We rent welding equipment to small metal shops and repair it in our own workshops. We want a collaborative robot arm for MIG/MAG welding, on a floor stand, to rent out with the control boxes and wire feeders we already own.

1. Volume: 500 arms a year, with stands. Price aim: 16,000 dollars each, without torch and control box.
2. Carry 10 kg at 1,400 mm reach, shoulder to wrist, with the torch fitted. Between welds, swing at 2 m/s or more at full reach.
3. Return to a taught point within ±0.1 mm.
4. Run a fillet weld round the far half of an upright 220 mm pipe in one pass.
5. Without its stand the arm weighs at most 45 kg, so that two people can lift it. It must also fit our carts: six M8 bolts on a 170 mm circle, two 8 mm dowels on 160 mm.
6. The stand takes at most 500 × 500 mm of concrete floor, which may be drilled, and puts the shoulder 700 to 900 mm up.
7. It holds our air-cooled 350 A machine torch (60% duty, 22 mm round body, 27 mm hexagon, lead in a 32 mm conduit). Tool flange: ISO 9409-1-50-4-M6.
8. Our control box gives 48 V DC, 960 W and a two-channel emergency stop, through an M23 connector.
9. It works beside people, to ISO 10218-1: it stops on contact, either stop channel alone removes the drive, and the load is held when power fails.
10. Spatter, grinding dust and splashes: IP54.
11. Our technician reaches any joint's electronics with hand tools while the arm stands in place, and can change a single joint.
12. The maker should be an established robot builder with machining, assembly and test bays of its own, and regular suppliers of castings, forgings, extrusions, mouldings, sheet metal, springs, coatings, electronics and drive parts.

**Design reasoning**

**Six joints from three sizes**

I start with the pipe weld. Five axes could point a straight wire anywhere, but this torch drags a 32 mm conduit and has to turn round the pipe while the conduit stays clear. That calls for a sixth axis, a roll at the tool. Shoulder, elbow and first wrist axis are parallel; the other two wrist axes each stand square to the one before. A wrist with three axes through one point is easier to calculate, but needs nested drives of different shapes. With an offset wrist I can use one small joint three times, which suits the price and the repair store. The set becomes two shoulder joints, one elbow and three wrist joints.

The reach is 700 mm of upper arm, 586 mm of forearm and 114 mm of wrist: 1,400 mm. The forearm runs beside the upper arm, with centrelines 143 mm apart, so 143 − 54.5 − 40 = 48.5 mm remains between the bare shanks.

**What the shoulder must lift**

The case I size for is everything stretched out level, with 10 kg at the wrist on top of the torch's weight. With estimated link masses and without the torch's lead, J2 needs 9.81 × (14.4 × 1.4 + 1.9 × 1.286 + 5 × 1.05 + 6 × 0.6) ≈ 309 N m. The elbow needs 9.81 × (14.4 × 0.7 + 1.9 × 0.586 + 5 × 0.35) ≈ 127 N m. At J4 the payload at the flange has a lever of √(114² + 106²) = 156 mm and asks for 15 N m; wrist and torch bring that to about 25.

I choose hollow strain-wave gears, because each brings reduction and a crossed-roller output bearing in one short unit with room for cables through the middle. Size 25 carries the elbow at 140 N m rated if weighing confirms my estimate, but its 200 N m peak is too little for the shoulder. J1 and J2 get size 32: 281 N m rated, 430 peak. The wrist gets size 17: 34 rated, 70 peak.

The shoulder motor gives 3.4 N m, so at 120:1 and 80% efficiency it delivers 326 N m and the gear sets the limit. At 100:1 it would give 272 and waste part of the gear. J1 turns at 120°/s, which is 2.09 rad/s × 1.4 m = 2.9 m/s at the wrist. J1's output bearing takes 510 N m of tilt against the 309, but a catch by J2's brake can put 569 + 460 × 0.083 = 607 on it.

J2 is therefore about a tenth over its continuous rating in the worst pose. The next gear size would add mass at both large joints. With the torch alone J2 needs 309 − 137 = 172 N m, but with 10 kg the overload stays open until the buyer decides.

**Links and seams**

The upper arm is a 109 mm tube with a 6 mm wall, the forearm 80 by 4.5. Even at J2's 430 N m peak the upper shank sees only 9 MPa, so stiffness sets these sizes. Extruded tube would need separate flared ends and two more joints per link. I cast each tube whole in A356. The two tubes are turned all over their outside anyway, so sand moulds do. Housings, elbow bend and foot keep their cast skins and come from gravity dies. At 500 arms a year I expect those dies to pay, and pressure dies not to; neither is costed yet.

Links meet in a plain seam: a spigot slides into a neck, a 3 mm key clocks it, and radial countersunk screws clamp the neck down. At the shoulder each of the 12 M6 screws must press with 569 / (12 × 0.15 × 0.065) = 4.9 kN when the brake grips hardest, well within the 16.7 kN that class 10.9 bears with a countersunk head. The spigot's play is only 0.06 mm, so the screws can close it. A silicone band covers the heads. A bolted flange would stand out beyond the housing and catch spatter.

**When the power fails**

A plain friction brake needs a magnet strong enough to lift its whole clamping force, 300 N at the shoulder, which makes it thick. Instead a spring drives a 5 mm pin into a four-toothed star on the rotor, and a small solenoid holds it out. The star is clamped between friction linings, so a running rotor slips to rest. At the shoulder it slips at 2 × 0.35 × 300 N × 0.01975 m × 120 = 498 N m, or 427 at the linings' lowest friction, above the 309 it must hold. The 498 is also above the gear's 430 N m peak, and the elbow's 215 above its gear's 200, so a catch at speed must stay an emergency. Before release both disc springs must become weaker, or both gears and J1's bearing stronger. The price is a small drop: the rotor can turn almost 90° before a tooth meets the pin, which is up to 0.75° at the joint, or 18 mm at full reach from J2 alone and about 30 mm with elbow and wrist, plus any slip.

Contact is sensed from motor current. Torque sensors in six joints would be finer, but the price aim rules them out. Each joint has an encoder on the rotor and one on the output.

**A lead too thick for the joints**

Power, stop lines and data run inside, through cable tubes with 20, 16 and 10 mm bores. The 32 mm torch conduit would need far larger joints, so it goes outside. A ring on the upper arm grips it; a second on the forearm only guides it, and the wrist draws on a loop behind the elbow.

The torch sits in a split clamp on a cranked bracket, tilted 15°, and its neck bends another 22°. This brings the contact tip to within 5 mm of the J6 axis, 395 mm beyond the flange, so J6 can turn the torch with little movement of the wire. A laminate sleeve and collar keep the welding current out of the aluminium.

**The stand**

With payload the whole weighs about 94.5 kg. On a 430 mm floor plate its weight resists tipping with 94.5 × 9.81 × 0.215 = 199 N m, against 309. A free-standing plate would have to be about 670 mm square, beyond the limit, so four M16 anchors hold it, to be chosen for the 569 + 460 × 0.78 = 928 N m that a catch by J2's brake brings to the floor. The column is 190 mm square tube with a 4 mm wall. At 430 N m it moves the wrist by 0.1 mm; a 100 mm tube of the same wall would give 0.7. Plates and column are S235, welded and painted black.

**Building and mending**

Each joint is built on the bench: motor and gear from the output end, then brake, encoders and boards from the cap end. The arm grows upward from the foot, seam by seam, with the harness threaded in seven plugged sections. For repair, four M3 screws free a moulded PC-ABS cap and bare the drive board. Before a brake pin is levered back or a seam opened, the load comes off the flange, and two telescopic tripod props with padded forks and straps take the weight of all that would come free. They belong to the technician's tools and carry 50 kg each, more than the whole arm's 42.5 kg with torch and holders. To change a joint, the technician unplugs its harness, rolls back the bands, takes out the radial screws and cuts the cable tie in the side port. At a wrist joint the power contacts must also come out of their plug housing, which is too big for the hollow shaft. With the cap off, a screwdriver can lever the brake pin back.

**Check against the brief**

- Price: not costed; it has to be, dies included, before release.
- 10 kg at 1,400 mm: reach met. Payload missed as a continuous hold at full stretch (309 N m against 281 rated), though below the 430 peak. The wrist allows the load's centre to lie about 90 mm beyond the flange; turned outward, such a load asks about 320 N m of J2 and brings the elbow to its rated 140, without the torch's lead. Weighed parts must show whether the elbow needs a larger gear or that load a shorter lever.
- Swing speed: met while nobody is near, 2.9 m/s from J1. Lifting at full load and speed takes J2 309 × 2.09 / 0.8 = 807 W, so the path planner must hold the axes' sum to 960 W.
- ±0.1 mm: to be tested.
- Pipe weld: met on paper; a path for a 220 mm pipe takes J6 through 194° of its 350°. A trial weld is due.
- Arm mass: met, about 40 kg, or 42.5 with torch and holders.
- Cart pattern, tool flange, torch and supply: met, with six M8 on 170 mm and two 8 mm dowels on 160; four M6 on 50 mm; a holder for the 22 mm body, 27 mm hexagon and 32 mm conduit; and 20 A at 48 V. The connector is an M23, but its pins and data lines have to be matched to the buyer's box.
- Stand: met, 430 mm square, shoulder at 780 mm.
- Safety: the two stop lines each remove torque and drop the brakes; the load is held after the small drop above. Contact stopping fails at full speed: the stretched arm has 39 kg m² about J1, so even 430 N m stops the wrist only after 39 × 2.09² / (2 × 430) × 1.4 m = 0.28 m. Slower contacts and ISO 10218-1 are to be tested.
- IP54, and hot spatter on the PC-ABS caps: to be tested.
- Repair access: met by layout; times to be tested.

The torch and conduit cannot follow the bare arm into every corner. With J4 turned right back, the bracket or boot can strike the forearm's ring. J6 alone at the end of its range bends the conduit to an estimated 31 mm radius, where 64 is usual. There are no hard stops either, only software limits to protect the harness; stops, or the safety-rated limits that ISO 10218-1 allows, must be added. 
Besides the changes named above, these come next. The model below has none of them yet, and all five hold up its release:

1. A safety scanner slows the arm before anyone comes within reach, to a speed found by contact tests.
2. The drive boards short the motor windings when power fails or a stop line opens, so that the arm sinks slowly; its force on a hand is to be measured, and so is the gears' load at speed, where the short adds to the brakes' grip.
3. The carts get outriggers if J2's brake can tip them by catching the arm as it swings through upright. With the linings at the top of their friction, 0.40, that is 498 × 0.40 / 0.35 = 569 N m and 569 / 39 × 309 / 9.81 = 460 N sideways at the shoulder, plus what the shorted motor adds.
4. The controller bars the poses above; limits for J4 and J6 have to be worked out.
5. The buyer decides whether 8 kg is enough for long holds at full stretch; 10 kg needs a heavier gear in J2. Even 8 kg takes all of J2's 281 N m before the lead is counted, so the final figure must come from weighed parts.

design.py (build123d, millimetres) builds the pieces and their assembly, and ends with product, the parts list, where each made piece names the folder of its shop programs. Its other words: bodies: what moves as one, the first standing still; joins: how the copies of a body hold; joints: a tree, each at 0 in the pose drawn; couples: gears, screws, belts and cables; order: each copy with the way it comes from, and how far; show: about six seconds of the product at work; stands: false if it is held, hung or bolted down; mounted: what a wall, door or bench holds; yearly: how many are made in a year; spec: the ratings, loads, sizes and flows of such a product; drives: what moves each axis; tools: tool points with their payload; harnesses: wires and cables with their ends, holds and runs, cut to length; tolerances: datums, sizes and fits that matter, by piece. Part 1 of 4:

FILE: design.py
"""Six-axis collaborative MIG/MAG welding arm, 10 kg at 1400 mm, on its pedestal."""
import math
from collections import defaultdict
from dataclasses import dataclass
from functools import cache

from build123d import *


# ---------------------------------------------------------------- sizes
PITCH = {3: 0.5, 4: 0.7, 5: 0.8, 6: 1, 8: 1.25, 10: 1.5}
TAP_DRILL = {3: 2.5, 4: 3.3, 5: 4.2, 6: 5, 8: 6.8}
CLEARANCE = {3: 3.4, 4: 4.5, 5: 5.5, 6: 6.6, 8: 9, 10: 11}
COUNTERBORE = {3: 6, 4: 8, 5: 9.5, 6: 11, 8: 14, 10: 17.5}
CAP_HEAD = {3: 5.5, 4: 7, 5: 8.5, 6: 10, 8: 13, 10: 16}
HEX_KEY = {3: 2.5, 4: 3, 5: 4, 6: 5, 8: 6, 10: 8}
SUNK_HEAD = 2.24  # ISO 10642: head across, in thread diameters
LEAD_IN, EDGE_BREAK, PLAY, WIDE_PLAY, CUT_PLAY, SEAM_GAP = 0.5, 0.5, 0.04, 0.1, 0.2, 0.5
FINE_PLAY, KEY, KEY_LENGTH, KEY_PLAY = 0.02, 3, 8, 0.06  # what centres a gear; the dowel that clocks a piece, and its play in a slot


@dataclass(frozen=True)
class Seam:
    """Where two links meet: a neck over a spigot, a key in a slot, radial screws through both, a rubber band over their heads."""
    name: str
    d: float
    width: float
    neck: float
    bore: float
    play: float  # so little that the screws clamp the stiff neck on the spigot
    screw: int
    screw_length: int
    count: int  # enough to carry the joint's peak moment by friction
    row: float  # from the neck's root to the screws

    spigot_r = property(lambda seam: (seam.bore - seam.play) / 2)


LARGE = Seam("Shoulder", d=145, width=18, neck=142, bore=130, play=0.06, screw=6, screw_length=16, count=12, row=8)
MEDIUM = Seam("Elbow", d=114, width=12, neck=111, bore=101, play=0.06, screw=4, screw_length=12, count=16, row=5.7)
BENT = Seam("Forearm", d=102, width=12, neck=99, bore=90, play=0.05, screw=4, screw_length=12, count=16, row=5.7)
SMALL = Seam("Wrist", d=84, width=10, neck=81.5, bore=74, play=0.05, screw=3, screw_length=10, count=12, row=4.5)
SEAM_LEDGE = 3  # the shoulder that a spigot stops on
BAND_STRETCH, BAND_PLAY = 1.6, 0.3
BAND_NOTCH, BAND_NOTCH_DEPTH, BAND_TURN = 4, 2, -35
KEY_SLOT, KEY_SUNK = 5, 4.5
MARK_D, MARK_DEPTH, MARK_BACK = 1.5, 0.4, 3  # zero marks on both sides of each turning seam

# Shared by the three joint sizes
BEARING_WIDTH, BEARING_STEP, BEARING_GRIP, SEAL_WIDTH = 7, 12, 0.01, 4  # series 68: k5 journals, outer rings sliding in H6 seats
PILOT_DEPTH, HUB_LENGTH, HUB_STEP, CORD, GEAR_DOWEL = 1.5, 6, 6, 1.5, 12
BACK_WALL, SHIM_GAP, END_PLAY, FLAT_DEPTH, CLIP_LAND = 9, 0.7, 0.03, 0.8, 1.5
SEAL_LEAD_ANGLE, SEAL_LEAD_END = 20, 1.5  # DIN 3760; the lead-in ends so far into the seal, behind its lip
STAR_LIFT, STAR_THICK, STAR_POINTS, DISC_THICK, LINING, SHAFT_END = 3.5, 2, 4, 1, 0.5, 11.4
COIL_LENGTH, COIL_WIDTH, COIL_HEIGHT, COIL_CORNER, COIL_SUNK, COIL_EARS, COIL_FOOT = 14, 18, 15, 3, 3, 12.5, 1.5
PIN_D, PIN_GAP, PIN_STROKE, PIN_BORE, PIN_CONE, PIN_ROD, PIN_TAIL, PIN_BUSH = 5, 0.5, 2.5, 10, 30, 2, 4.5, 8
PIN_LEVEL = COIL_HEIGHT / 2 - COIL_SUNK
GUIDE_LENGTH, GUIDE_SPAN, GUIDE_HEIGHT, GUIDE_BOSS, GUIDE_FOOT, GUIDE_SCREWS, GUIDE_DOWELS = 8, 37, 9, 10, 4, 9, 15
BOARD, LOW_STANDOFF, HIGH_STANDOFF, STUD, POST_ROOM, READER_TAB = 1.6, 13, 20, 5, 4.5, 20
RING_THICK, RING_HUB, RING_SETTING, SENSOR_HEIGHT, READ_GAP, TRACK_PITCH = 2, 3.3, 0.5, 0.9, 0.4, 3.6
JOURNAL_STEP, SUPPORT_STEP, SUPPORT_LENGTH, SUPPORT_FLANGE = 2, 5, 2, 0.6
SINK_LENGTH, SINK_WIDTH, SINK_SCREWS, SINK_GRIP, GAP_PAD = 30, 10, 10, 7, 1
CHANNEL_WIDTH, LEAD_SLOT, MOUNT_SIZE, MOUNT_HEIGHT, TIE_DROP = 22, 10, 9, 3, 4.5
# What the pins of the plugs carry
HEAVY_BUS, SIGNAL_BUS = ("GND", "+48V"), ("STOP_A", "CAN_H", "CAN_L", "STOP_B")
FOREARM_BUS, WRIST_BUS = (contacts * ("+48V_WRIST",) + contacts * ("GND",) for contacts in (4, 3))
BUNDLES = {HEAVY_BUS: 5.2, FOREARM_BUS: 4.9, WRIST_BUS: 4.3}  # across, with the signals, as a grommet grips them
PHASES, BRAKE_LINES, WINDING_LINES = ("U", "V", "W"), ("BRAKE_FEED", "BRAKE"), ("WINDING", "GND")
ENCODER_LINES = ("+5V", "GND", "SCK", "MISO", "MOSI", "CS_MOTOR", "CS_OUTPUT")
TOOL_LINES = ("TOOL_24V", "GND", "DI0", "DI1", "DO0", "DO1", "AI", "AO")
# The outside of the joints
BLEND, SHIELD_DROP, CAP_EDGE, CAP_DRAFT, CAP_GAP = 5, 17, 3, 0.8, 0.5
CAP_SKIRT, CAP_LIP, CAP_PILOT, GASKET, GASKET_ROOM, SEALING_WASHER = 3, 1.2, 2.5, 2, 1.3, 0.5


@dataclass(frozen=True)
class Module:
    """A joint size. Its z runs from the output to the cap, its x through the side port; they meet at the origin."""
    name: str
    seam: Seam
    front: float
    port: float
    top: float
    rim: float
    slant: float
    cap_wall: float
    post_circle: float
    post_angle: float
    wall: float
    post: int
    reader_circle: float
    gear_size: int
    ratio: int
    gear_d: float
    gear_length: float
    gear_flange: float
    spline_width: float
    gear_circle: float
    gear_screw: int
    gear_screw_length: int
    gear_count: int
    gear_grams: int
    ring_d: float
    race_d: float
    race_width: float
    tilt: int
    pilot_d: float
    out_circle: float
    out_screw: int
    out_screw_length: int
    web: float
    plate: float
    shaft: int
    shaft_bore: int
    tube: int
    bearing: int
    seal_d: int
    nose_seal_d: int
    clip_thick: float
    clip_groove: float
    clutch_d: int
    spring_thick: float
    spring_newtons: int
    star_r: float
    tooth: float
    guide: float
    pole_pairs: int
    pole_width: float
    stator_d: int
    stator_bore: int
    stack: float
    end_turn: float
    stator_grams: int
    rotor_grams: int
    motor_torque: float
    amps: float
    ohms: float
    lead_angle: float
    bus: tuple
    rated: int
    peak: int

    r = property(lambda j: j.seam.d / 2)
    nose = property(lambda j: -j.front - j.seam.width)
    gear_front = property(lambda j: -j.front - SEAM_GAP - PILOT_DEPTH)
    gear_back = property(lambda j: j.gear_front + j.gear_length)
    gear_seat = property(lambda j: j.gear_back + j.plate)
    pitch_d = property(lambda j: round(j.gear_size * 2.54))
    bearing_back = property(lambda j: j.gear_back + 1 + BEARING_WIDTH)
    core_front = property(lambda j: j.gear_seat + j.end_turn + 2)
    core_back = property(lambda j: j.core_front + j.stack)
    wall_front = property(lambda j: j.core_back + j.end_turn + 1.5)
    deck = property(lambda j: j.wall_front + BACK_WALL)
    encoder_level = property(lambda j: j.deck + LOW_STANDOFF)
    ring_level = property(lambda j: j.encoder_level + BOARD + SENSOR_HEIGHT + READ_GAP)
    drive_level = property(lambda j: j.deck + HIGH_STANDOFF)
    post_top = property(lambda j: j.drive_level + BOARD + j.post)
    board_r = property(lambda j: j.r - j.wall - 1)
    reader_r = property(lambda j: j.post_circle / 2 - POST_ROOM)
    guide_start = property(lambda j: j.star_r + PIN_GAP)
    coil_start = property(lambda j: j.guide_start + j.guide)
    coil_end = property(lambda j: j.coil_start + COIL_LENGTH)
    clutch_floor = property(lambda j: j.deck + STAR_LIFT - LINING - DISC_THICK)
    clip_level = property(lambda j: j.deck + STAR_LIFT + STAR_THICK + LINING + DISC_THICK)
    cup_floor = property(lambda j: j.gear_front + j.race_width)
    register_d = property(lambda j: j.pitch_d + 7)
    land_d = property(lambda j: j.shaft_bore + 3)
    tip_d = property(lambda j: j.land_d - (2.5 if j.land_d > 20 else 2))  # DIN 3760
    track_d = property(lambda j: 2 * j.pole_pairs * j.pole_width / math.pi)
    code_d = property(lambda j: round(j.track_d + TRACK_PITCH))
    spring_height = property(lambda j: round(1.85 * j.spring_thick, 1))
    relief = property(lambda j: round(0.4 * j.wall, 1))
    channel_floor = property(lambda j: j.r - j.wall - 5.5)


SHOULDER = Module("Shoulder", LARGE, front=90, port=80, top=81, rim=56.5, slant=15, cap_wall=2.5, post_circle=122, post_angle=45,
                  wall=5, post=32, reader_circle=80,
                  gear_size=32, ratio=120, gear_d=138, gear_length=54, gear_flange=45, spline_width=12, gear_circle=125, gear_screw=6, gear_screw_length=60,
                  gear_count=12, gear_grams=3700, ring_d=113, race_d=104, race_width=19, tilt=510, pilot_d=80, out_circle=55, out_screw=10, out_screw_length=20,
                  web=8, plate=5, shaft=30, shaft_bore=23, tube=22, bearing=6806, seal_d=37, nose_seal_d=34, clip_thick=1.5, clip_groove=27.6,
                  clutch_d=48, spring_thick=0.65, spring_newtons=300, star_r=29.5, tooth=8, guide=GUIDE_LENGTH, pole_pairs=64, pole_width=1.28,
                  stator_d=106, stator_bore=62, stack=27, end_turn=8, stator_grams=1450, rotor_grams=430, motor_torque=3.4, amps=20, ohms=0.1,
                  lead_angle=-72, bus=(HEAVY_BUS, HEAVY_BUS), rated=281, peak=430)
ELBOW = Module("Elbow", MEDIUM, front=71, port=66, top=69, rim=49, slant=14, cap_wall=2.5, post_circle=92, post_angle=45,
               wall=4.5, post=29, reader_circle=68,
               gear_size=25, ratio=120, gear_d=107, gear_length=40, gear_flange=32, spline_width=10, gear_circle=96, gear_screw=5, gear_screw_length=45,
               gear_count=10, gear_grams=1650, ring_d=86, race_d=79, race_width=15, tilt=220, pilot_d=60, out_circle=42, out_screw=8, out_screw_length=16,
               web=6, plate=4, shaft=25, shaft_bore=19, tube=18, bearing=6805, seal_d=33, nose_seal_d=28, clip_thick=1.2, clip_groove=22.9,
               clutch_d=38, spring_thick=0.5, spring_newtons=160, star_r=24.5, tooth=7, guide=GUIDE_LENGTH, pole_pairs=64, pole_width=1.28,
               stator_d=86, stator_bore=58, stack=20, end_turn=5, stator_grams=570, rotor_grams=260, motor_torque=1.6, amps=14, ohms=0.14,
               lead_angle=-68, bus=(HEAVY_BUS, FOREARM_BUS), rated=140, peak=200)
WRIST = Module("Wrist", SMALL, front=55, port=49, top=57, rim=40, slant=12, cap_wall=2, post_circle=66, post_angle=36,
               wall=3.5, post=20, reader_circle=47,
               gear_size=17, ratio=100, gear_d=77, gear_length=31, gear_flange=11, spline_width=7, gear_circle=70, gear_screw=3, gear_screw_length=20,
               gear_count=8, gear_grams=680, ring_d=63, race_d=53, race_width=11, tilt=95, pilot_d=40, out_circle=30, out_screw=5, out_screw_length=12,
               web=4.5, plate=3, shaft=20, shaft_bore=13, tube=12, bearing=6804, seal_d=28, nose_seal_d=22, clip_thick=1.2, clip_groove=18,
               clutch_d=27, spring_thick=0.3, spring_newtons=60, star_r=17, tooth=4, guide=2, pole_pairs=32, pole_width=1.5,
               stator_d=58, stator_bore=36, stack=14, end_turn=4, stator_grams=210, rotor_grams=55, motor_torque=0.45, amps=3.6, ohms=1,
               lead_angle=-62, bus=(FOREARM_BUS, WRIST_BUS), rated=34, peak=70)
MODULES = (SHOULDER, ELBOW, WRIST)
OUT_COUNT, SLOTS, POLES = 8, 12, 10

# Axes
SHOULDER_HEIGHT, UPPER_ARM, FOREARM, FLANGE_FACE = 180, 700, 586, 106
SHOULDER_OFFSET = SHOULDER.port - SHOULDER.nose
WRIST_OFFSET = WRIST.port - WRIST.nose
BEND_RADIUS, BEND_EASE = 60, 3
ELBOW_OFFSET = BEND_RADIUS - ELBOW.nose
SWING, LEAN, FOLD, NOD, TWIST, ROLL = 1, -2, 91, 2, 2, 0
# Links
UPPER_D, UPPER_WALL, UPPER_FLARES = 109, 6, (210, 580)
FORE_D, FORE_WALL, FORE_FLARES = 80, 4.5, (155, 490)
FOOT_D, FOOT_FLANGE, FOOT_WAIST, FOOT_MOUTH = 190, 17, (79.5, 42), 131
FOOT_HEIGHT = SHOULDER_HEIGHT + SHOULDER.nose
FOOT_CIRCLE, FOOT_BOLTS, FOOT_GRIP, DOWEL_CIRCLE, FOOT_DOWEL = 170, 6, 8.5, 160, 8
FLUTE_FLOOR, FLUTE_WIDTH, FLUTE_FLARE, CAST_DRAFT = 74.6, 22, 40, 2
PAD_FACE, PAD_WIDTH, PAD_TOP, INLET_HEIGHT, INLET_BORE, INLET_SQUARE, INLET_PLATE = 88, 38, 64, 44, 20, 22.6, 2  # M23 flange socket
INLET_BACK, INLET_POWER_CIRCLE, INLET_SIGNAL_CIRCLE = 14, 11, 13
SHELF_EDGE, SHELF_FLOOR, SHELF_TOP, SHELF_ROOT = 30, 60, 68, 3  # cast in the foot, for the earth screw and the cable's tie
EARTH_SCREW, EARTH_BOSS, EARTH_FACE, EARTH_WASHER = (30, 40), 12, 58, 0.5
EARTH_LUG = (*EARTH_SCREW, EARTH_FACE - EARTH_WASHER)
COVER_D, COVER_THICK, COVER_SUNK, COVER_CIRCLE, COVER_SCREWS = 148, 2, 4.5, 139, 6  # in the foot's sole
# Pedestal
TOP_PLATE, TOP_THICK, COLUMN = 350, 10, 190
PEDESTAL, COLUMN_WALL, FLOOR_PLATE, FLOOR_THICK, ANCHOR_SQUARE, ANCHOR_HOLE, VENT = 600, 4, 430, 12, 370, 18, 40
FLOOR_PIN = 10  # spring pins keep the plate from creeping in the anchors' play
SPARE_HOLES, SPARE_D, PLATE_CORNER = ((147, 121), (125, 143), (100, 110)), 10, 3
# Tool end, along the tool axis from J5
TOOL_SPLIT, TOOL_SHOULDER, TOOL_BORE, TOOL_PILOT, TOOL_CIRCLE, TOOL_GRIP = 89.5, 102, 65, 68, 75, 6
RIM_D, RECESS_D, RECESS_DEPTH, ISO_CIRCLE, ISO_DOWEL = 63, 31.5, 6, 50, 6  # ISO 9409-1-50-4-M6
WINDOWS, WINDOW_WIDTH, WINDOW_HEIGHT, WINDOW_PLAY = 6, 14, 3, 0.3
BUTTON_LEVEL, BUTTON_ANGLES, OUTLET_ANGLE, BUTTON_TAIL = 77.5, (150, 270), 222, 13
SPOT_FACES, PANEL_SEAL = {8: 11, 12: 16}, 1  # under the buttons and the socket
ZERO_LINE, ZERO_LINE_DEPTH = 1.5, 0.5
TOOL_BOARD_D, TOOL_POST_CIRCLE, TOOL_POST, TOOL_RELIEF_D, TOOL_RELIEF = 57, 43, 2.5, 36, 1
LAMP_CIRCLE, LIGHT_BORE = 54, 57.6  # a side-firing LED stands inside the light ring behind each window
TOOL_SOCKETS = {"bus": (6.5, 2), "signal": (-4, 0), "outlet": (-4, 12), "record": (-22, -1), "teach": (15, 13)}
# Torch holder
ADAPTER_D, ADAPTER_THICK, ADAPTER_LIP, ADAPTER_GRIP, BRACKET_GRIP = 82, 15, 3, 8.5, 9.5
BRACKET_THICK, BRACKET_ROOT, BRACKET_CRANK, BRACKET_EDGE = 22, (-17, 11), 31, 1.5
BRACKET_SCREWS, BRACKET_PIN = ((-5.5, 3), (5.5, 3)), (0, -6)
TORCH_AT, TORCH_TILT, TRIGGER_AT, START_DOWN = (117, 117), 15, (14, 28), 33
CLAMP_HEIGHT, CLAMP_HALF, CLAMP_BACK, CLAMP_NOSE, CLAMP_LAND, CLAMP_SLIT, CLAMP_BORE = 30, 24, 21, 26, 4, 1, 26
PINCH_AT, PINCH_GRIP = (17.5, 8), 6
TONGUE_THICK, TONGUE_CENTRE, TONGUE_R, TONGUE_GRIP, TONGUE_SCREWS = 8, 32, 20, 3.5, ((-30, -8), (-30, 8), (-43, 0))
TONGUE_DOWELS, COLLAR_KEY = ((-41.5, -9.5), (-41.5, 9.5)), -16.5
COLLAR_D, SHEATH_END = 36, 30
COLLAR_WEB, TORCH_HEX, TORCH_CORNERS, SLEEVE_GRIP = (22, 23.5), 27, 30, 0.1
TORCH_D, NUT_TOP, NUT_END, NECK_D, NECK_KNEE, NECK_BEND, NECK_RADIUS = 22, -20, -61, 16, -163, 22, 80
NOZZLE_FROM, NOZZLE_LENGTH = 59, 74
BOOT_FOOT, BOOT_CREASE, BOOT_EYE, BOOT_SHOULDER, BOOT_TOP = 28, 49, 72, 108, 123
BOOT_FLATS, BOOT_STEP, BOOT_TAPER, BOOT_NOSE_TAPER, BOOT_CONE_D, BOOT_END_D, CUFF_D, CUFF_LIP = 43, 0.7, 2.5, 11, 60, 40, 35.5, 1.5
# Conduit holders: place along the link, rod length, turn of the ring on the rod, size of the ring
CONDUIT_D, LINER, STRAP, STRAP_WIDTH, EAR_GAP, EAR_REACH, BOSS, ROD_GRIP = 32, 2.5, 1.5, 16, 6, 9, 11, 9
GLIDE_D, GLIDE_BORE, GLIDE_LENGTH, GLIDE_MOUTH = 35, 37.5, 52, 3  # the conduit slides through the forearm's ring
LOCK_NUT_FLATS, LOCK_NUT = 13, 4  # ISO 4035 M8
UPPER_HOLDER, FORE_HOLDER = (367, 55, 0, CONDUIT_D), (415, 85, -30, GLIDE_D)

UP, DOWN = (0, 0, 1), (0, 0, -1)
ON_FLOOR = (Align.CENTER, Align.CENTER, Align.MIN)


# ---------------------------------------------------------------- features that many pieces share
def polar(r, angle, z=0):
    return (r * math.cos(math.radians(angle)), r * math.sin(math.radians(angle)), z)


def tan(angle):
    return math.tan(math.radians(angle))


def spigot_r(bore):
    """The radius of what slides into a bore."""
    return (bore - (WIDE_PLAY if bore > 100 else PLAY)) / 2


def circle_of(d, count, z=0, start=None):
    """Evenly spaced places on a circle; without a start they straddle the x axis."""
    start = 180 / count if start is None else start
    return [polar(d / 2, start + 360 * k / count, z) for k in range(count)]


def frame(origin=(0, 0, 0), x=None, z=UP):
    return Location(Plane(origin, x_dir=x, z_dir=z))


def half_section(points):
    with BuildSketch(Plane.XZ) as sketch:
        Polygon(*points, align=None)
    return sketch.sketch


def turn(*points, mode=Mode.ADD):
    """Revolves an outline of (radius, z) about z."""
    revolve(half_section(points), Axis.Z, mode=mode)


def ring(outside, inside, z0, z1, mode=Mode.ADD):
    turn((inside / 2, z0), (outside / 2, z0), (outside / 2, z1), (inside / 2, z1), mode=mode)


def hexagon(across, z0, z1, mode=Mode.ADD):
    with BuildSketch(Plane.XY.offset(z0)) as sketch:
        RegularPolygon(across / 2, 6, major_radius=False)
    extrude(sketch.sketch, z1 - z0, mode=mode)


def block(x0, x1, y0, y1, z0, z1, mode=Mode.ADD):
    with Locations((x0, y0, z0)):
        Box(x1 - x0, y1 - y0, z1 - z0, align=Align.MIN, mode=mode)


def two_flats(j, play, z):
    """The section of the rotor shaft's ends."""
    with BuildSketch(Plane.XY.offset(z)) as sketch:
        Circle((j.shaft - 1 + play) / 2)
        Rectangle(j.shaft, j.shaft - 1 - 2 * FLAT_DEPTH + play, mode=Mode.INTERSECT)
    return sketch.sketch


def hole(at, along, d, depth, **more):
    return dict(at=tuple(at), along=tuple(along), d=d, depth=depth, **more)


def tapped(at, along, size, depth):
    return hole(at, along, TAP_DRILL[size], depth + 2 * PITCH[size], tap=size, tap_depth=depth)


def reamed(at, along, d, depth, play=0):
    return hole(at, along, d - 0.2, depth, ream=d + play)


def drill(holes):
    """Cuts a list of holes: plain, reamed, tapped, countersunk or counterbored."""
    tools = []
    for h in holes:
        r = h.get("ream", h["d"]) / 2
        mouth = [(r, 0)]
        if "tap" in h:
            mouth = [(h["tap"] / 2, 0), (h["tap"] / 2, h["tap_depth"]), (r, h["tap_depth"])]
        if "countersink" in h:
            mouth = [(h["countersink"] / 2 + 0.5, -0.5), (r, h["countersink"] / 2 - r)]
        if "counterbore" in h:
            mouth = [(h["counterbore"] / 2, 0), (h["counterbore"] / 2, h["sunk"]), (r, h["sunk"])]
        outline = Wire.make_polygon([(x, 0, z) for x, z in [(0, mouth[0][1]), *mouth, (r, h["depth"]), (0, h["depth"])]])
        tools.append(frame(h["at"], z=h["along"]) * Solid.revolve(Face(outline), 360, Axis.Z))
    add(tools, mode=Mode.SUBTRACT)


def spot(place, *at):
    return [round(v, 3) for v in (place * Pos(*at)).position]


def way(place, *along):
    return [round(v, 6) for v in (place * Pos(*along)).position - place.position]


def moved(place, holes):
    return [{**h, "at": spot(place, *h["at"]), "along": way(place, *h["along"])} for h in holes]


# ---------------------------------------------------------------- seams (z from the neck's root to its free end)
def seam_angles(seam):
    return [(k + 0.5) * 360 / seam.count for k in range(seam.count)]


def head_sink(seam):
    """How far a radial screw's head lies under the neck, so that the band lies flat."""
    return seam.screw / 20


def neck_holes(seam, place):
    mouth = round(SUNK_HEAD * seam.screw + 2 * head_sink(seam), 2)
    return moved(place, [hole(polar(seam.neck / 2, a, seam.row), polar(-1, a), CLEARANCE[seam.screw], (seam.neck - seam.bore) / 2 + 1, countersink=mouth)
                         for a in seam_angles(seam)])


def seam_key(seam):
    """Where the key stands in a spigot, pointing outward."""
    return frame((0, seam.bore / 2 - KEY_SUNK, seam.width - KEY_SLOT + KEY / 2), UP, (0, 1, 0))


def spigot_holes(seam, place):
    depth = seam.screw_length - (seam.neck - seam.bore) / 2 + 2.5 * PITCH[seam.screw]
    return moved(place, [tapped(polar(seam.bore / 2, a, seam.row), polar(-1, a), seam.screw, depth) for a in seam_angles(seam)]) + \
        moved(place * seam_key(seam), [reamed((0, 0, KEY_SUNK), DOWN, KEY, KEY_SUNK + 1)])


def zero_mark(r, z, side=1):
    """With its two marks in line a joint is within one motor turn of its zero; the keyed motor ring gives the rest."""
    return hole((0, side * r, z), (0, -side, 0), MARK_D, MARK_DEPTH)


@cache
def neck(seam):
    end = seam.width - SEAM_GAP
    with BuildPart() as part:
        turn((seam.bore / 2, 0), (seam.neck / 2, 0), (seam.neck / 2, end), (seam.bore / 2 + LEAD_IN, end), (seam.bore / 2, end - LEAD_IN))
        block(-(KEY + KEY_PLAY) / 2, (KEY + KEY_PLAY) / 2, 0, seam.d, end - KEY_SLOT, end, mode=Mode.SUBTRACT)
    return part.part


def make_band(seam):
    """It grips by being stretched: the inside has its free size and the outside its fitted one."""
    edge = seam.width - BAND_PLAY
    with BuildPart() as part:
        ring(seam.d, seam.neck - BAND_STRETCH, 0, edge)
        if seam is LARGE:
            with BuildSketch(Plane.XZ):
                Polygon((-BAND_NOTCH / 2, edge), (0, edge - BAND_NOTCH_DEPTH), (BAND_NOTCH / 2, edge), align=None)
            extrude(amount=seam.d, mode=Mode.SUBTRACT)  # the widest band is picked up at this notch
    return part.part


# ---------------------------------------------------------------- pedestal and foot
def foot_bolts(z):
    return circle_of(FOOT_CIRCLE, FOOT_BOLTS, z, start=0)


def foot_dowels(z):
    return circle_of(DOWEL_CIRCLE, 2, z, start=30)


def spare_holes():
    return [(sx * x, sy * y) for sx in (1, -1) for sy in (1, -1) for x, y in SPARE_HOLES]


def anchor_holes():
    return [(sx * ANCHOR_SQUARE / 2, sy * ANCHOR_SQUARE / 2) for sx in (1, -1) for sy in (1, -1)]


def floor_pin_holes():
    return [(round(x), round(y)) for x, y, _ in circle_of(ANCHOR_SQUARE, 4, start=0)]


def top_plate_holes():
    return [tapped(at, DOWN, 8, TOP_THICK + 3) for at in foot_bolts(TOP_THICK)] + \
           [hole(at, DOWN, FOOT_DOWEL - 0.2, TOP_THICK + 3, ream=FOOT_DOWEL) for at in foot_dowels(TOP_THICK)]


def make_top_plate():
    with BuildPart() as part:
        with BuildSketch():
            RectangleRounded(TOP_PLATE, TOP_PLATE, PLATE_CORNER)
            with Locations(spare_holes()):
                Circle(SPARE_D / 2, mode=Mode.SUBTRACT)
        extrude(amount=TOP_THICK)
        chamfer(part.edges().filter_by(Plane.XY), EDGE_BREAK)
        drill(top_plate_holes())
    return part.part


def make_floor_plate():
    with BuildPart() as part:
        with BuildSketch():
            RectangleRounded(FLOOR_PLATE, FLOOR_PLATE, PLATE_CORNER)
            with Locations(anchor_holes()):
                Circle(ANCHOR_HOLE / 2, mode=Mode.SUBTRACT)  # for M16 floor anchors
            with Locations(floor_pin_holes()):
                Circle(FLOOR_PIN / 2, mode=Mode.SUBTRACT)
        extrude(amount=FLOOR_THICK)
        chamfer(part.edges().filter_by(Plane.XY), EDGE_BREAK)
        ring(VENT, 0, 0, FLOOR_THICK, mode=Mode.SUBTRACT)
    return part.part


def make_column():
    with BuildPart() as part:
        with BuildSketch():
            RectangleRounded(COLUMN, COLUMN, 2 * COLUMN_WALL)
            RectangleRounded(COLUMN - 2 * COLUMN_WALL, COLUMN - 2 * COLUMN_WALL, COLUMN_WALL, mode=Mode.SUBTRACT)
        extrude(amount=PEDESTAL - TOP_THICK - FLOOR_THICK)
    return part.part


FOOT_SEAM = Pos(0, 0, FOOT_HEIGHT)
INLET = frame((0, PAD_FACE, INLET_HEIGHT), (1, 0, 0), (0, 1, 0))


def inlet_screws(z):
    return [(sx * INLET_SQUARE / 2, sy * INLET_SQUARE / 2, z) for sx in (1, -1) for sy in (1, -1)]


def flute_section(z):
    more = (z - FOOT_FLANGE) * tan(CAST_DRAFT)
    floor, half, reach = FLUTE_FLOOR - more, FLUTE_WIDTH / 2 + more, 26
    with BuildSketch(Plane.XY.offset(z)) as sketch:
        with Locations((floor - 4, 0)):
            Polygon((0, -half), (reach, -half - reach * tan(FLUTE_FLARE)), (reach, half + reach * tan(FLUTE_FLARE)), (0, half), align=None)
        Circle(floor, mode=Mode.SUBTRACT)
        fillet(sketch.vertices().group_by(Axis.X)[0], 5)
    return sketch.sketch


def pad_section(z):
    more = (PAD_TOP - z) * tan(CAST_DRAFT)
    with BuildSketch(Plane.XY.offset(z)) as sketch:
        RectangleRounded(PAD_WIDTH + 2 * more, PAD_FACE + 1 + more, 3, align=(Align.CENTER, Align.MIN))
    return sketch.sketch


def foot_body():
    """The flared, fluted foot as one solid, with the socket's pad as cast."""
    with BuildPart() as part:
        with BuildSketch(Plane.XZ):
            with BuildLine():
                edge = FOOT_D / 2 - FOOT_FLANGE * tan(CAST_DRAFT)
                Polyline((LARGE.d / 2, FOOT_HEIGHT), (0, FOOT_HEIGHT), (0, 0), (FOOT_D / 2, 0), (edge, FOOT_FLANGE), (edge - 1, FOOT_FLANGE))
                ThreePointArc((edge - 1, FOOT_FLANGE), FOOT_WAIST, (LARGE.d / 2, FOOT_HEIGHT))
            make_face()
        revolve(axis=Axis.Z)
        flute = loft([flute_section(FOOT_FLANGE), flute_section(FOOT_HEIGHT + 1)], ruled=True, mode=Mode.PRIVATE)
        with PolarLocations(0, FOOT_BOLTS):
            add(flute, mode=Mode.SUBTRACT)
        loft([pad_section(FOOT_FLANGE - 1), pad_section(PAD_TOP)], ruled=True)
    return part.part


def foot_bolt_holes():
    return [hole(at, DOWN, CLEARANCE[8], FOOT_FLANGE + 1, counterbore=COUNTERBORE[8], sunk=FOOT_FLANGE - FOOT_GRIP) for at in foot_bolts(FOOT_FLANGE)]


def foot_dowel_holes():
    return [hole(at, UP, FOOT_DOWEL - 0.2, 10, ream=FOOT_DOWEL + PLAY) for at in foot_dowels(0)]


def inlet_holes():
    return moved(INLET, [hole((0, 0, 0), DOWN, INLET_BORE, 28)] + [tapped(at, DOWN, 3, 9) for at in inlet_screws(0)])


def foot_neck_holes():
    return neck_holes(LARGE, FOOT_SEAM) + [zero_mark(LARGE.d / 2 + 0.4, FOOT_HEIGHT - MARK_BACK)]


def foot_room(sole=0, boss_face=EARTH_FACE):
    """The inside as cast. It is narrowest at the shelf's top, and draws both ways from there."""
    throat, lean = LARGE.bore / 2 - SEAM_LEDGE, tan(CAST_DRAFT)
    with BuildPart() as part:
        turn((0, sole), (FOOT_MOUTH / 2 - sole * lean, sole), (throat - (FOOT_HEIGHT - SHELF_TOP) * lean, SHELF_TOP), (throat, FOOT_HEIGHT), (0, FOOT_HEIGHT))
        with BuildSketch(Plane.YZ):
            Polygon((SHELF_EDGE, SHELF_FLOOR), (FOOT_D, SHELF_FLOOR), (FOOT_D, SHELF_TOP), (SHELF_EDGE - (SHELF_TOP - SHELF_FLOOR) * lean, SHELF_TOP), align=None)
        extrude(amount=FOOT_D, both=True, mode=Mode.SUBTRACT)
        fillet(part.edges().filter_by(GeomType.CIRCLE).filter_by_position(Axis.Z, SHELF_FLOOR - 0.1, SHELF_FLOOR + 0.1), SHELF_ROOT)
        with BuildSketch(Plane.XY.offset(SHELF_FLOOR)), Locations(EARTH_SCREW):
            Circle(EARTH_BOSS / 2)
        extrude(amount=boss_face - SHELF_FLOOR, taper=10, mode=Mode.SUBTRACT)
    return part.part


def earth_thread():
    return tapped((*EARTH_SCREW, SHELF_TOP), DOWN, 4, SHELF_TOP - EARTH_FACE + 2)


def cover_screws(z):
    return circle_of(COVER_CIRCLE, COVER_SCREWS, z)


def cover_threads():
    return [tapped(at, UP, 3, 9) for at in cover_screws(COVER_SUNK)]


def make_foot():
    with BuildPart() as part:
        add(foot_body())
        block(-PAD_WIDTH, PAD_WIDTH, PAD_FACE, FOOT_D, FOOT_FLANGE, FOOT_HEIGHT, mode=Mode.SUBTRACT)
        add(foot_room(), mode=Mode.SUBTRACT)
        ring(COVER_D + SEAM_GAP, 0, 0, COVER_SUNK, mode=Mode.SUBTRACT)
        add(FOOT_SEAM * neck(LARGE))
        drill(foot_bolt_holes() + foot_dowel_holes() + inlet_holes() + foot_neck_holes() + cover_threads() + [earth_thread()])
    return part.part


def make_foot_cover():
    """Shuts the arm from below, its screws' heads inside the sole."""
    with BuildPart() as part:
        with BuildSketch():
            Circle(COVER_D / 2)
            with Locations(cover_screws(0)):
                Circle(CLEARANCE[3] / 2, mode=Mode.SUBTRACT)
        extrude(amount=COVER_THICK)
    return part.part


def make_inlet_plate():
    with BuildPart() as part:
        with BuildSketch():
            RectangleRounded(PAD_WIDTH - 2, PAD_WIDTH, 4)
            Circle(INLET_BORE / 2, mode=Mode.SUBTRACT)
            with Locations(inlet_screws(0)):
                Circle(CLEARANCE[3] / 2, mode=Mode.SUBTRACT)
        extrude(amount=INLET_PLATE)
    return part.part


def inlet_contacts(z):
    """The four large contacts (PE, a spare, GND, +48V) and the four small ones."""
    return circle_of(INLET_POWER_CIRCLE, 4, z), circle_of(INLET_SIGNAL_CIRCLE, 4, z, start=0)


def make_inlet():
    power, signal = inlet_contacts(10)
    with BuildPart() as part:
        with BuildSketch():
            RectangleRounded(29, 29, 3)
        extrude(amount=2.5)
        turn((0, -INLET_BACK), (9.5, -INLET_BACK), (9.5, 0), (10.5, 0), (10.5, 8), (11.5, 8), (11.5, 22), (9.5, 22), (9.5, 10), (0, 10))
        with Locations(power):
            Cylinder(1, 9, align=ON_FLOOR)
        with Locations(signal):
            Cylinder(0.5, 9, align=ON_FLOOR)
        drill([hole(at, UP, 3.2, 3) for at in inlet_screws(0)])
    return part.part


# ---------------------------------------------------------------- joint housings and caps
def port_seam(j):
    return Pos(j.port, 0, 0) * Rot(0, 90, 0)


def rim_plane(j, lift=0):
    return Plane(Pos(0, 0, j.rim) * Rot(0, -j.slant, 0)).offset(lift)


def posts(j, z, circle=None):
    """The four pillars of the drive board and the cap."""
    return [polar((circle or j.post_circle) / 2, a, z) for a in (j.post_angle, 180 - j.post_angle, 180 + j.post_angle, -j.post_angle)]


def reader_posts(j, z):
    """The encoder board's own standoffs, which carry nothing else."""
    return posts(j, z, j.reader_circle)


def cap_foot(j):
    """The level, below all of the rim, from which the cap's draft starts."""
    return j.rim - j.r * tan(j.slant) - 5


def cap_r(j, z):
    return j.r + 0.2 - (z - cap_foot(j)) * tan(CAP_DRAFT)


def pilot_size(j):
    """The oval on the slanted rim that the cap's lip fits over: its half length and half width, and how far down the slope its middle lies."""
    r, lean = cap_r(j, j.rim) - CAP_LIP - WIDE_PLAY, (CAP_PILOT - CAP_GAP) / 2 * tan(j.slant)
    return r / math.cos(math.radians(j.slant)) - lean, r, lean + r * tan(j.slant) * tan(CAP_DRAFT)


def pilot_outline(j):
    along, across, down = pilot_size(j)
    with BuildSketch() as sketch:
        with Locations((-down, 0)):
            Ellipse(along, across)
    return sketch.sketch


def coil_pocket(j):
    """Sinks the solenoid into the deck, and holds it in line with the star."""
    with BuildSketch(Plane.XY.offset(j.deck)) as sketch:
        with Locations((-j.coil_start - COIL_LENGTH / 2, 0)):
            RectangleRounded(COIL_LENGTH + CUT_PLAY, COIL_WIDTH + CUT_PLAY, COIL_CORNER + CUT_PLAY)
    return sketch.sketch


def coil_screws(j, z):
    return [(-j.coil_start - COIL_LENGTH / 2, side * COIL_EARS, z) for side in (1, -1)]


def guide_place(j):
    return Rot(0, 0, 180) * Pos(j.guide_start, 0, j.deck)


def guide_seats(y, z):
    return [(GUIDE_LENGTH / 2, side * y, z) for side in (1, -1)]


def sink_place(j):
    x, y = sockets(j)["bridge"]
    return Pos(x - 3, y, j.deck)


def sink_screws(z):
    return [(side * SINK_SCREWS, 0, z) for side in (1, -1)]


def gear_dowel(j, z):
    return (-j.gear_circle / 2, 0, z)


def shield(j):
    """The shallow, shield-shaped panel on the housing's back."""
    half, brow, tip = 0.8 * j.r, j.rim - SHIELD_DROP, -0.42 * j.r
    corner = brow - 0.6 * j.r * tan(j.slant)
    with BuildPart() as part:
        with BuildSketch(Plane.YZ) as outline:
            with BuildLine():
                ThreePointArc((-half, corner), (0, brow - j.r * tan(j.slant)), (half, corner))
                Polyline((half, corner), (0, tip), (-half, corner))
            make_face()
            fillet(outline.vertices().sort_by(Axis.Y)[0], j.r / 5)
            fillet(outline.vertices().group_by(Axis.Y)[-1], j.r / 20)
        extrude(amount=-j.seam.d)
        ring(j.seam.d + 2, j.seam.d - 2 * j.relief, -j.r, j.r, mode=Mode.INTERSECT)
    return part.part


@cache
def tee(j):
    """Barrel and side port, blended, longer than the housing at all three ends."""
    with BuildPart() as part:
        Cylinder(j.r, 2 * j.seam.d, rotation=(0, 0, 180))
        with BuildSketch(Plane((0, 0, 0), x_dir=DOWN, z_dir=(1, 0, 0))):
            Circle(j.r - 0.3)
        extrude(amount=j.seam.d)
        fillet(part.edges().filter_by(GeomType.BSPLINE), BLEND)
        add(shield(j), mode=Mode.SUBTRACT)
        chamfer([edge for edge in part.edges(Select.NEW) if math.hypot(*tuple(edge @ 0.5)[:2]) > j.r - 0.01], 0.9 * j.relief)
    return part.part


@cache
def cable_ways(j):
    """Cored rooms: the port, the channel from it to the boards, and the slot for the motor's leads."""
    bore = j.seam.bore / 2 - SEAM_LEDGE
    with BuildPart() as part:
        with BuildSketch(Plane.YZ.offset(round(0.72 * j.r))):
            Circle(bore)
        extrude(amount=j.r)
        Cylinder(j.r, 2 * j.seam.d, rotation=(0, 0, 180), mode=Mode.SUBTRACT)
        with BuildSketch(Plane.YZ.offset(j.channel_floor)):
            with Locations((0, -9)):
                RectangleRounded(CHANNEL_WIDTH, j.deck + 25, 4, align=(Align.CENTER, Align.MIN))
        extrude(amount=j.wall + 8)
        with BuildSketch(Plane.XY.offset(j.wall_front - 2)):
            inner, outer = lead_radius(j), j.board_r - LEAD_SLOT / 2
            with Locations(polar((inner + outer) / 2, j.lead_angle)):
                SlotCenterToCenter(outer - inner, LEAD_SLOT, rotation=j.lead_angle)
        extrude(amount=BACK_WALL + 6)
    return part.part


def lead_radius(j):
    return (j.stator_d + j.stator_bore) / 4 + 1


def deck_holes(j):
    holes = [tapped(at, DOWN, 3, STUD + 1) for at in posts(j, j.deck) + reader_posts(j, j.deck)] + [tapped(at, DOWN, 3, 5.5) for at in coil_screws(j, j.deck)]
    if j is not WRIST:
        holes += moved(guide_place(j), [tapped(at, DOWN, 4, BACK_WALL + 1.5) for at in guide_seats(GUIDE_SCREWS, 0)] +
                       [reamed(at, DOWN, KEY, 5) for at in guide_seats(GUIDE_DOWELS, 0)])
        holes += moved(sink_place(j), [tapped(at, DOWN, 3, 6) for at in sink_screws(0)])
    return holes


def housing_holes(j):
    depth = j.gear_screw_length - j.gear_flange - j.plate + 2 * PITCH[j.gear_screw]
    marks = [zero_mark(j.r, MARK_BACK - j.front, side) for side in (1, -1)] + moved(port_seam(j), [zero_mark(j.r - 0.3, -MARK_BACK)])
    return [tapped(at, UP, j.gear_screw, depth) for at in circle_of(j.gear_circle, j.gear_count, j.gear_seat)] + \
           [reamed(gear_dowel(j, j.gear_seat), UP, KEY, 5)] + deck_holes(j) + neck_holes(j.seam, port_seam(j)) + marks


def housing_bores(j):
    """From the output end inward: diameter, floor, and whether it is a seat with a lead-in."""
    return [(j.gear_d, j.gear_seat, True), (j.stator_d, j.core_back, True), (j.stator_d - 2, j.wall_front, False),
            (j.shaft + BEARING_STEP, j.wall_front + BEARING_WIDTH + SHIM_GAP, True), (j.shaft + 7, j.deck, False)]


def make_housing(j):
    with BuildPart() as part:
        add(tee(j))
        block(-j.seam.d, j.port, -j.seam.d, j.seam.d, -j.front, j.seam.d, mode=Mode.INTERSECT)
        split(bisect_by=rim_plane(j, -CAP_PILOT), keep=Keep.BOTTOM)
        extrude(rim_plane(j, -CAP_PILOT) * pilot_outline(j), CAP_PILOT)
        add(port_seam(j) * neck(j.seam))
        inside, z = [(0, -j.front)], -j.front
        for d, floor, seat in housing_bores(j):
            inside += [(d / 2 + LEAD_IN, z), (d / 2, z + LEAD_IN), (d / 2, floor)] if seat else [(d / 2, z), (d / 2, floor)]
            z = floor
        turn(*inside, (j.r - j.wall, j.deck), (j.r - j.wall, j.top), (0, j.top), mode=Mode.SUBTRACT)
        add(cable_ways(j), mode=Mode.SUBTRACT)
        extrude(coil_pocket(j), -COIL_SUNK, mode=Mode.SUBTRACT)
        drill(housing_holes(j))
    return part.part


def cap_dome(j, side=0, roof=0):
    """The cap's outside, or the room in it, drawn on past its slanted rim."""
    low, high = cap_foot(j), j.top - roof
    with BuildPart() as part:
        turn((0, low), (cap_r(j, low) - side, low), (cap_r(j, high) - side, high), (0, high))
        fillet(part.edges().filter_by(GeomType.CIRCLE).sort_by(Axis.Z)[-1], max(CAP_EDGE - side, 1))
    return part.part


def cap_room(j):
    with BuildPart() as part:
        add(cap_dome(j, CAP_LIP, CAP_LIP))
        split(bisect_by=rim_plane(j, GASKET_ROOM), keep=Keep.BOTTOM)  # the housing's pilot and the gasket lie behind the lip
        add(cap_dome(j, CAP_SKIRT, j.cap_wall))
        with Locations(posts(j, j.post_top)):
            Cone(4.6, 4.9, j.top - j.post_top, align=ON_FLOOR, mode=Mode.SUBTRACT)
    return part.part


def cap_screw_level(j):
    return j.post_top + 1.8


def cap_outside(j):
    with BuildPart() as part:
        add(cap_dome(j))
        with Locations(posts(j, cap_screw_level(j))):
            Cone(3.1, 3.3, 5, align=ON_FLOOR, mode=Mode.SUBTRACT)
        with Locations(posts(j, j.post_top)):
            Cylinder(CLEARANCE[3] / 2, 5, align=ON_FLOOR, mode=Mode.SUBTRACT)
    return part.part


def make_cap(j):
    """Its lip passes a push from the side into the casting; the screws only hold it down."""
    with BuildPart() as part:
        add(cap_outside(j))
        add(cap_room(j), mode=Mode.SUBTRACT)
        split(bisect_by=rim_plane(j, CAP_GAP - CAP_PILOT), keep=Keep.TOP)
    return part.part


def make_gasket(j):
    (along, across, _), width = pilot_size(j), j.wall - CAP_LIP
    with BuildPart() as part:
        with BuildSketch():
            Ellipse(along, across)
            Ellipse(along - width, across - width, mode=Mode.SUBTRACT)
        extrude(amount=GASKET)
    return part.part


# ---------------------------------------------------------------- inside a joint: made pieces
def shaft_nose(j):
    return j.gear_back - round(0.45 * j.gear_length)


def cam_front(j):
    """The wave generator lies between a shoulder of the shaft and, here, a circlip."""
    return shaft_nose(j) + CLIP_LAND + j.clip_thick + WIDE_PLAY

def shaft_tip(j):
    """The nose seal's lead-in runs on into the bore of the output bearing."""
    return round(j.cup_floor + SEAL_LEAD_END - (j.land_d - j.tip_d) / 2 / tan(SEAL_LEAD_ANGLE), 1)


def shaft_outline(j, stock=0):
    """Stock is what the lathe leaves on the nose and the two journals for grinding."""
    r, bore, nose, tip, end, step = j.shaft / 2, j.shaft_bore / 2, shaft_nose(j), shaft_tip(j), j.deck + SHAFT_END, shaft_flats(j)[1][0]
    journal, land, cam = r + BEARING_GRIP / 2 + stock, j.land_d / 2 + stock, r - 0.5 + stock
    return [(bore, tip), (j.tip_d / 2, tip), (land, j.cup_floor + SEAL_LEAD_END + stock / tan(SEAL_LEAD_ANGLE)), (land, nose),  # nose seal
            (r - 0.8, nose), (cam, nose + 0.3), (cam, j.gear_back - 5.5),  # wave generator
            (r - 0.2, j.gear_back - 5.5), (journal, j.gear_back - 5), (journal, j.bearing_back),  # seal and front bearing
            (r + 1.5, j.bearing_back), (r + 1.5, j.core_front), (r + 2.5, j.core_front), (r + 2.5, j.core_front + 2),
            (r + 1.5, j.core_front + 2), (r + 1.5, j.wall_front - 0.3), (r + 1.2, j.wall_front),  # magnet rotor
            (journal, j.wall_front), (journal, step - 0.5), (r - 0.15, step),  # rear bearing
            (r - 0.5, step), (r - 0.5, end - 0.3), (r - 0.8, end), (bore + 0.3, end), (bore, end - 0.3)]


def shaft_grooves(j):
    """Root diameter and flanks: the wheel's run-out at the front and the rear journal, and the DIN 471 grooves for brake and wave generator."""
    return [(j.shaft - 0.4, j.bearing_back - 1, j.bearing_back), (j.shaft - 0.4, j.wall_front, j.wall_front + 1),
            (j.clip_groove, j.clip_level - WIDE_PLAY, j.clip_level + j.clip_thick), (j.clip_groove, shaft_nose(j) + CLIP_LAND, cam_front(j))]


def make_rotor_shaft(j):
    r = j.shaft / 2
    with BuildPart() as part:
        turn(*shaft_outline(j))
        for groove in shaft_grooves(j):
            ring(j.shaft + 1, *groove, mode=Mode.SUBTRACT)
        for z0, z1, flat in shaft_flats(j):
            block(-r, r, flat, r, z0, z1, mode=Mode.SUBTRACT)
            block(-r, r, -r, -flat, z0, z1, mode=Mode.SUBTRACT)
    return part.part


def shaft_flats(j):
    """Both ends, and the distance from the axis. The wave generator is centred by the ground round, and retaining compound fills the play at its flats."""
    flat = (j.shaft - 1) / 2 - FLAT_DEPTH
    return (shaft_nose(j), j.gear_back - 5.5, flat - WIDE_PLAY / 2), (j.clutch_floor - 0.3, j.deck + SHAFT_END, flat)


def gear_holes(j):
    return [hole(at, DOWN, CLEARANCE[j.gear_screw], j.plate + j.gear_flange) for at in circle_of(j.gear_circle, j.gear_count, j.gear_seat)]


def plate_holes(j):
    """The gear's screws and dowel pass through; two threads jack the plate out."""
    jacks = circle_of(j.gear_circle, 2, j.gear_seat, start=360 / j.gear_count)
    return [{**h, "depth": j.plate + 0.5} for h in gear_holes(j)] + [hole(gear_dowel(j, j.gear_seat), DOWN, KEY + 0.3, j.plate + 0.5)] + \
           [tapped(at, DOWN, 3, j.plate + 1.5) for at in jacks]


def make_bearing_plate(j):
    """Its pilot in the circular spline centres the wave generator; its rim stands clear of the housing."""
    g, r, rim, pilot = j.gear_back, j.shaft / 2, (j.gear_d - CUT_PLAY) / 2, (j.register_d - FINE_PLAY) / 2
    seat, seal, end, step = r + BEARING_STEP / 2, j.seal_d / 2, j.bearing_back, g - PILOT_DEPTH
    with BuildPart() as part:
        turn((r + 1, g - 4.5), (seat, g - 4.5), (seat, step), (pilot - 0.3, step), (pilot, step + 0.3), (pilot, g), (rim, g),
             (rim, j.gear_seat - LEAD_IN), (rim - LEAD_IN, j.gear_seat), (seat + 3, j.gear_seat),
             (seat + 3, end), (seat + LEAD_IN, end), (seat, end - LEAD_IN), (seat, g + 1), (seal + 0.3, g + 1), (seal, g + 0.5), (seal, g - 3.5), (r + 1, g - 3.5))
        drill(plate_holes(j))
    return part.part


def dish_floor(j):
    return j.gear_front - j.web


def output_dowel(j, z):
    return (j.out_circle / 2, 0, z)


def output_holes(j):
    return [hole(at, UP, CLEARANCE[j.out_screw], j.web + 0.5) for at in circle_of(j.out_circle, OUT_COUNT, dish_floor(j))] + \
           [reamed(output_dowel(j, dish_floor(j)), UP, KEY, j.web + 1.5)]


def o_ring_groove(j):
    """Root diameter, and both flanks."""
    return j.tube + HUB_STEP - 2.3, j.gear_front + 2, j.gear_front + 4


def make_output_flange(j):
    rim, back, hub, hub_end = j.seam.spigot_r, -j.front - SEAM_GAP, (j.tube + HUB_STEP) / 2 - 0.05, j.gear_front + HUB_LENGTH
    dish, floor, seat = (j.out_circle + COUNTERBORE[j.out_screw]) / 2 + 1, dish_floor(j), j.tube / 2
    with BuildPart() as part:
        turn((seat, floor), (dish, floor), (dish + 1, j.nose), (rim - LEAD_IN, j.nose), (rim, j.nose + LEAD_IN), (rim, back),
             (j.pilot_d / 2 + 0.3, back), (j.pilot_d / 2, back - 0.3), (j.pilot_d / 2, j.gear_front), (hub, j.gear_front),
             (hub, hub_end - 1), (hub - LEAD_IN, hub_end), (seat + 0.3, hub_end), (seat, hub_end - 0.8), (seat, floor + 2), (seat - 1, floor + 2), (seat - 1, floor + 1))
        ring(2 * hub + 1, *o_ring_groove(j), mode=Mode.SUBTRACT)
        drill(output_holes(j) + spigot_holes(j.seam, Pos(0, 0, j.nose)))
    return part.part


def ring_seat(j):
    return j.ring_level - RING_HUB - RING_SETTING


def make_cable_tube(j):
    r, start, end = j.tube / 2, dish_floor(j) + 2, j.ring_level + RING_THICK + RING_SETTING
    with BuildPart() as part:
        turn((r - 1, start), (r - 0.3, start), (spigot_r(j.tube), start + 0.8), (spigot_r(j.tube), ring_seat(j)),
             (r - 0.25, ring_seat(j)), (r - 0.25, end - 0.5), (r - 0.45, end), (r - 0.75, end), (r - 1, end - 0.7))
    return part.part


def make_support_bush(j):
    """Stands in the encoder board and steadies the cable tube by its code ring's hub, at the joint's own slow speed."""
    bore, r = (j.tube + JOURNAL_STEP) / 2, (j.tube + SUPPORT_STEP) / 2
    with BuildPart() as part:
        turn((bore, -SUPPORT_LENGTH), (r - 0.3, -SUPPORT_LENGTH), (r, 0.3 - SUPPORT_LENGTH), (r, 0), (r + 1, 0), (r + 1, SUPPORT_FLANGE), (bore, SUPPORT_FLANGE))
    return part.part


def make_brake_star(j):
    """Short, flared teeth: the pin catches them at speed, and has little mass to stop. The rotor slips to rest between the linings.

    Each flank lies flat along the pin that it strikes, so that no load cams the pin out."""
    pin_end = j.guide_start - PIN_STROKE
    neck = pin_end - PIN_GAP  # where a tooth is narrowest
    flare = math.degrees(math.asin(j.tooth / 2 / neck) + math.asin(PIN_D / 2 / neck))
    apex = PIN_D / 2 / math.sin(math.radians(flare))
    with BuildPart() as part:
        with BuildSketch() as outline:
            Circle(j.clutch_d / 2)
            with PolarLocations(apex, STAR_POINTS, start_angle=180 / STAR_POINTS):
                Polygon((0, 0), polar(j.star_r, -flare), polar(j.star_r, flare), align=None)
            Circle(j.star_r, mode=Mode.INTERSECT)
            fillet([v for v in outline.vertices() if abs(v.Y) > 0.1 and math.hypot(v.X, v.Y) < j.star_r - 1], pin_end - j.clutch_d / 2 - CUT_PLAY)
            Circle((j.shaft - 1 + CUT_PLAY) / 2, mode=Mode.SUBTRACT)
        extrude(amount=STAR_THICK)
    return part.part


def make_friction_disc(j):
    with BuildPart() as part:
        ring(j.clutch_d, 0, 0, DISC_THICK)
        extrude(two_flats(j, CUT_PLAY, 0), DISC_THICK, mode=Mode.SUBTRACT)
    return part.part


def make_brake_lining(j):
    """Friction 0.35 +-0.05 on the star: the brakes slip at 500, 210 and 50 N m of the shoulder, elbow and wrist joints."""
    return plain_ring(j.clutch_d, j.shaft + 1, LINING)


def guide_holes():
    return [hole(at, DOWN, CLEARANCE[4], GUIDE_FOOT + 0.5) for at in guide_seats(GUIDE_SCREWS, GUIDE_FOOT)] + \
           [reamed(at, DOWN, KEY, GUIDE_FOOT + 1.5, FINE_PLAY) for at in guide_seats(GUIDE_DOWELS, GUIDE_FOOT)]


def guide_bore():
    return [reamed((0, 0, PIN_LEVEL), (1, 0, 0), PIN_D, GUIDE_LENGTH + 1.5, PLAY)]


def make_brake_guide():
    """Takes the star's blow on the pin into the housing, so that the solenoid bears none of it."""
    with BuildPart() as part:
        block(0, GUIDE_LENGTH, -GUIDE_SPAN / 2, GUIDE_SPAN / 2, 0, GUIDE_FOOT)
        block(0, GUIDE_LENGTH, -GUIDE_BOSS / 2, GUIDE_BOSS / 2, 0, GUIDE_HEIGHT)
        drill(guide_holes() + guide_bore())
    return part.part


SINK_HEIGHT = HIGH_STANDOFF - GAP_PAD


def sink_holes():
    return [hole(at, DOWN, CLEARANCE[3], SINK_HEIGHT + 0.5, counterbore=COUNTERBORE[3], sunk=SINK_HEIGHT - SINK_GRIP) for at in sink_screws(SINK_HEIGHT)]


def make_heat_block():
    """Leads the heat of the motor's bridge from the drive board down into the casting."""
    with BuildPart() as part:
        Box(SINK_LENGTH, SINK_WIDTH, SINK_HEIGHT, align=ON_FLOOR)
        drill(sink_holes())
    return part.part


def make_gap_pad():
    with BuildPart() as part:
        Box(SINK_LENGTH, SINK_WIDTH, GAP_PAD, align=ON_FLOOR)
    return part.part


def make_bearing_shim(j):
    """Stops the rear outer ring toward the cap, as the bearing plate stops the front one toward the gear: the wave generator thrusts both ways.

    It is ground in grades 0.02 apart, and picked to leave the rotor its end play."""
    return plain_ring(j.shaft + BEARING_STEP - 0.3, j.shaft + 7.5, SHIM_GAP - END_PLAY)


def make_brake_collar(j):
    """Stands on the rear bearing's inner ring and carries the disc spring."""
    return plain_ring(j.shaft + 3.6, j.shaft + WIDE_PLAY, j.clutch_floor - j.spring_height - j.wall_front - BEARING_WIDTH)


def board_notches(j):
    """Angle, width and depth, for the arm's bus with its plugs, the encoder, the brake's leads and release tail, and the motor."""
    return [(0, 12, 7) if j is WRIST else (0, 20, 10), (90, 12, 8), (180, 9, j.board_r - j.coil_end + 3), (j.lead_angle, 12, 9)]


def board_outline(j, bore, notches, screws):
    with BuildSketch() as sketch:
        Circle(j.board_r)
        for angle, width, depth in notches:
            with Locations(polar(j.board_r, angle)):
                RectangleRounded(2 * depth, width, 2, rotation=angle, mode=Mode.SUBTRACT)
        Circle(bore / 2, mode=Mode.SUBTRACT)
        with Locations(screws):
            Circle(1.6, mode=Mode.SUBTRACT)
    return sketch.sketch


def make_drive_board(j):
    with BuildPart() as part:
        extrude(board_outline(j, j.tube, board_notches(j), posts(j, 0)), BOARD)
    return part.part


def make_encoder_board(j):
    """It lies free inside the cap's pillars, with a tab for its plug."""
    _, _, brake, motor = board_notches(j)
    notches = [brake, (*motor[:2], j.board_r - lead_radius(j))]
    with BuildPart() as part:
        with BuildSketch() as outline:
            Circle(j.reader_r)
            Rectangle(READER_TAB, j.r, align=(Align.CENTER, Align.MIN))
            fillet([v for v in outline.vertices() if 1 < v.Y < j.reader_r], 2)
            add(board_outline(j, j.tube + SUPPORT_STEP + WIDE_PLAY, notches, reader_posts(j, 0)), mode=Mode.INTERSECT)
            if j is not WRIST:
                with Locations((0, sink_place(j).position.Y + SINK_WIDTH / 2 + 1)):
                    Rectangle(j.seam.d, j.r, align=(Align.CENTER, Align.MAX), mode=Mode.SUBTRACT)
        extrude(amount=BOARD)
    return part.part


def sockets(j):
    """Where the plugs and the motor's bridge stand on the drive board, and the plug on the encoder board. No pin stands over the output's code ring."""
    names = ("port", "port signal", "tube", "tube signal", "motor", "bridge", "winding", "brake", "encoder")
    places = {SHOULDER: ((45, 0), (44, 16), (-34, 0), (-21, 9), (-7, -55), (-7, -45), (28, -47), (-45, 10), (0, 44.5)),
              ELBOW: ((33.5, 0), (31, 15), (-34.5, -4), (-20, 5), (-7, -43.5), (-7, -34), (23, -31), (-36, 9), (0, 29.5)),
              WRIST: ((22.5, -4.5), (19, 6.5), (-22.5, -5), (-14, 5), (-4, -30.5), (-4, -23), (16, -18), (-24, 7), (0, 20.5))}[j]
    return dict(zip(names, places), reader=(0, j.board_r - 4.5))


# ---------------------------------------------------------------- inside a joint: bought units
def race(j, play):
    """The track of the crossed rollers, from the front."""
    r, middle, half = j.race_d / 2 + play, j.gear_front + j.race_width / 2 + 1.5, j.race_width / 4
    return [(r, j.gear_front + 2.5), (r, middle - half), (r + half, middle), (r, middle + half), (r, j.gear_front + j.race_width)]


def spline_front(j):
    return j.gear_back - j.spline_width


def spline_lip(j):
    return j.gear_back - PILOT_DEPTH - 1


def face_ring_d(j):
    """Inside diameter of the O-ring between circular spline and bearing plate."""
    return j.register_d + 4


def make_gear_outer_ring(j):
    rim, flange = (j.gear_d - PLAY) / 2, j.gear_back - j.gear_flange
    with BuildPart() as part:
        turn(*race(j, 0.05), (j.race_d / 2 + 0.05, spline_front(j)), (rim, spline_front(j)), (rim, flange), (j.ring_d / 2, flange), (j.ring_d / 2, j.gear_front + 2.5))
        drill(gear_holes(j))
    return part.part


def gear_threads(j):
    return [hole(at, UP, j.out_screw, j.out_screw_length - j.web + 2) for at in circle_of(j.out_circle, OUT_COUNT, j.gear_front)]


def make_gear_inner_ring(j):
    bore, pilot = (j.tube + HUB_STEP) / 2, spigot_r(j.pilot_d)
    with BuildPart() as part:
        turn((bore, j.gear_front + 1), (bore + LEAD_IN, j.gear_front), (pilot, j.gear_front), (pilot, j.gear_front + 2.5), *race(j, 0), (bore, j.gear_front + j.race_width))
        drill(gear_threads(j) + [hole(output_dowel(j, j.gear_front), UP, KEY + PLAY, 5)])
    return part.part
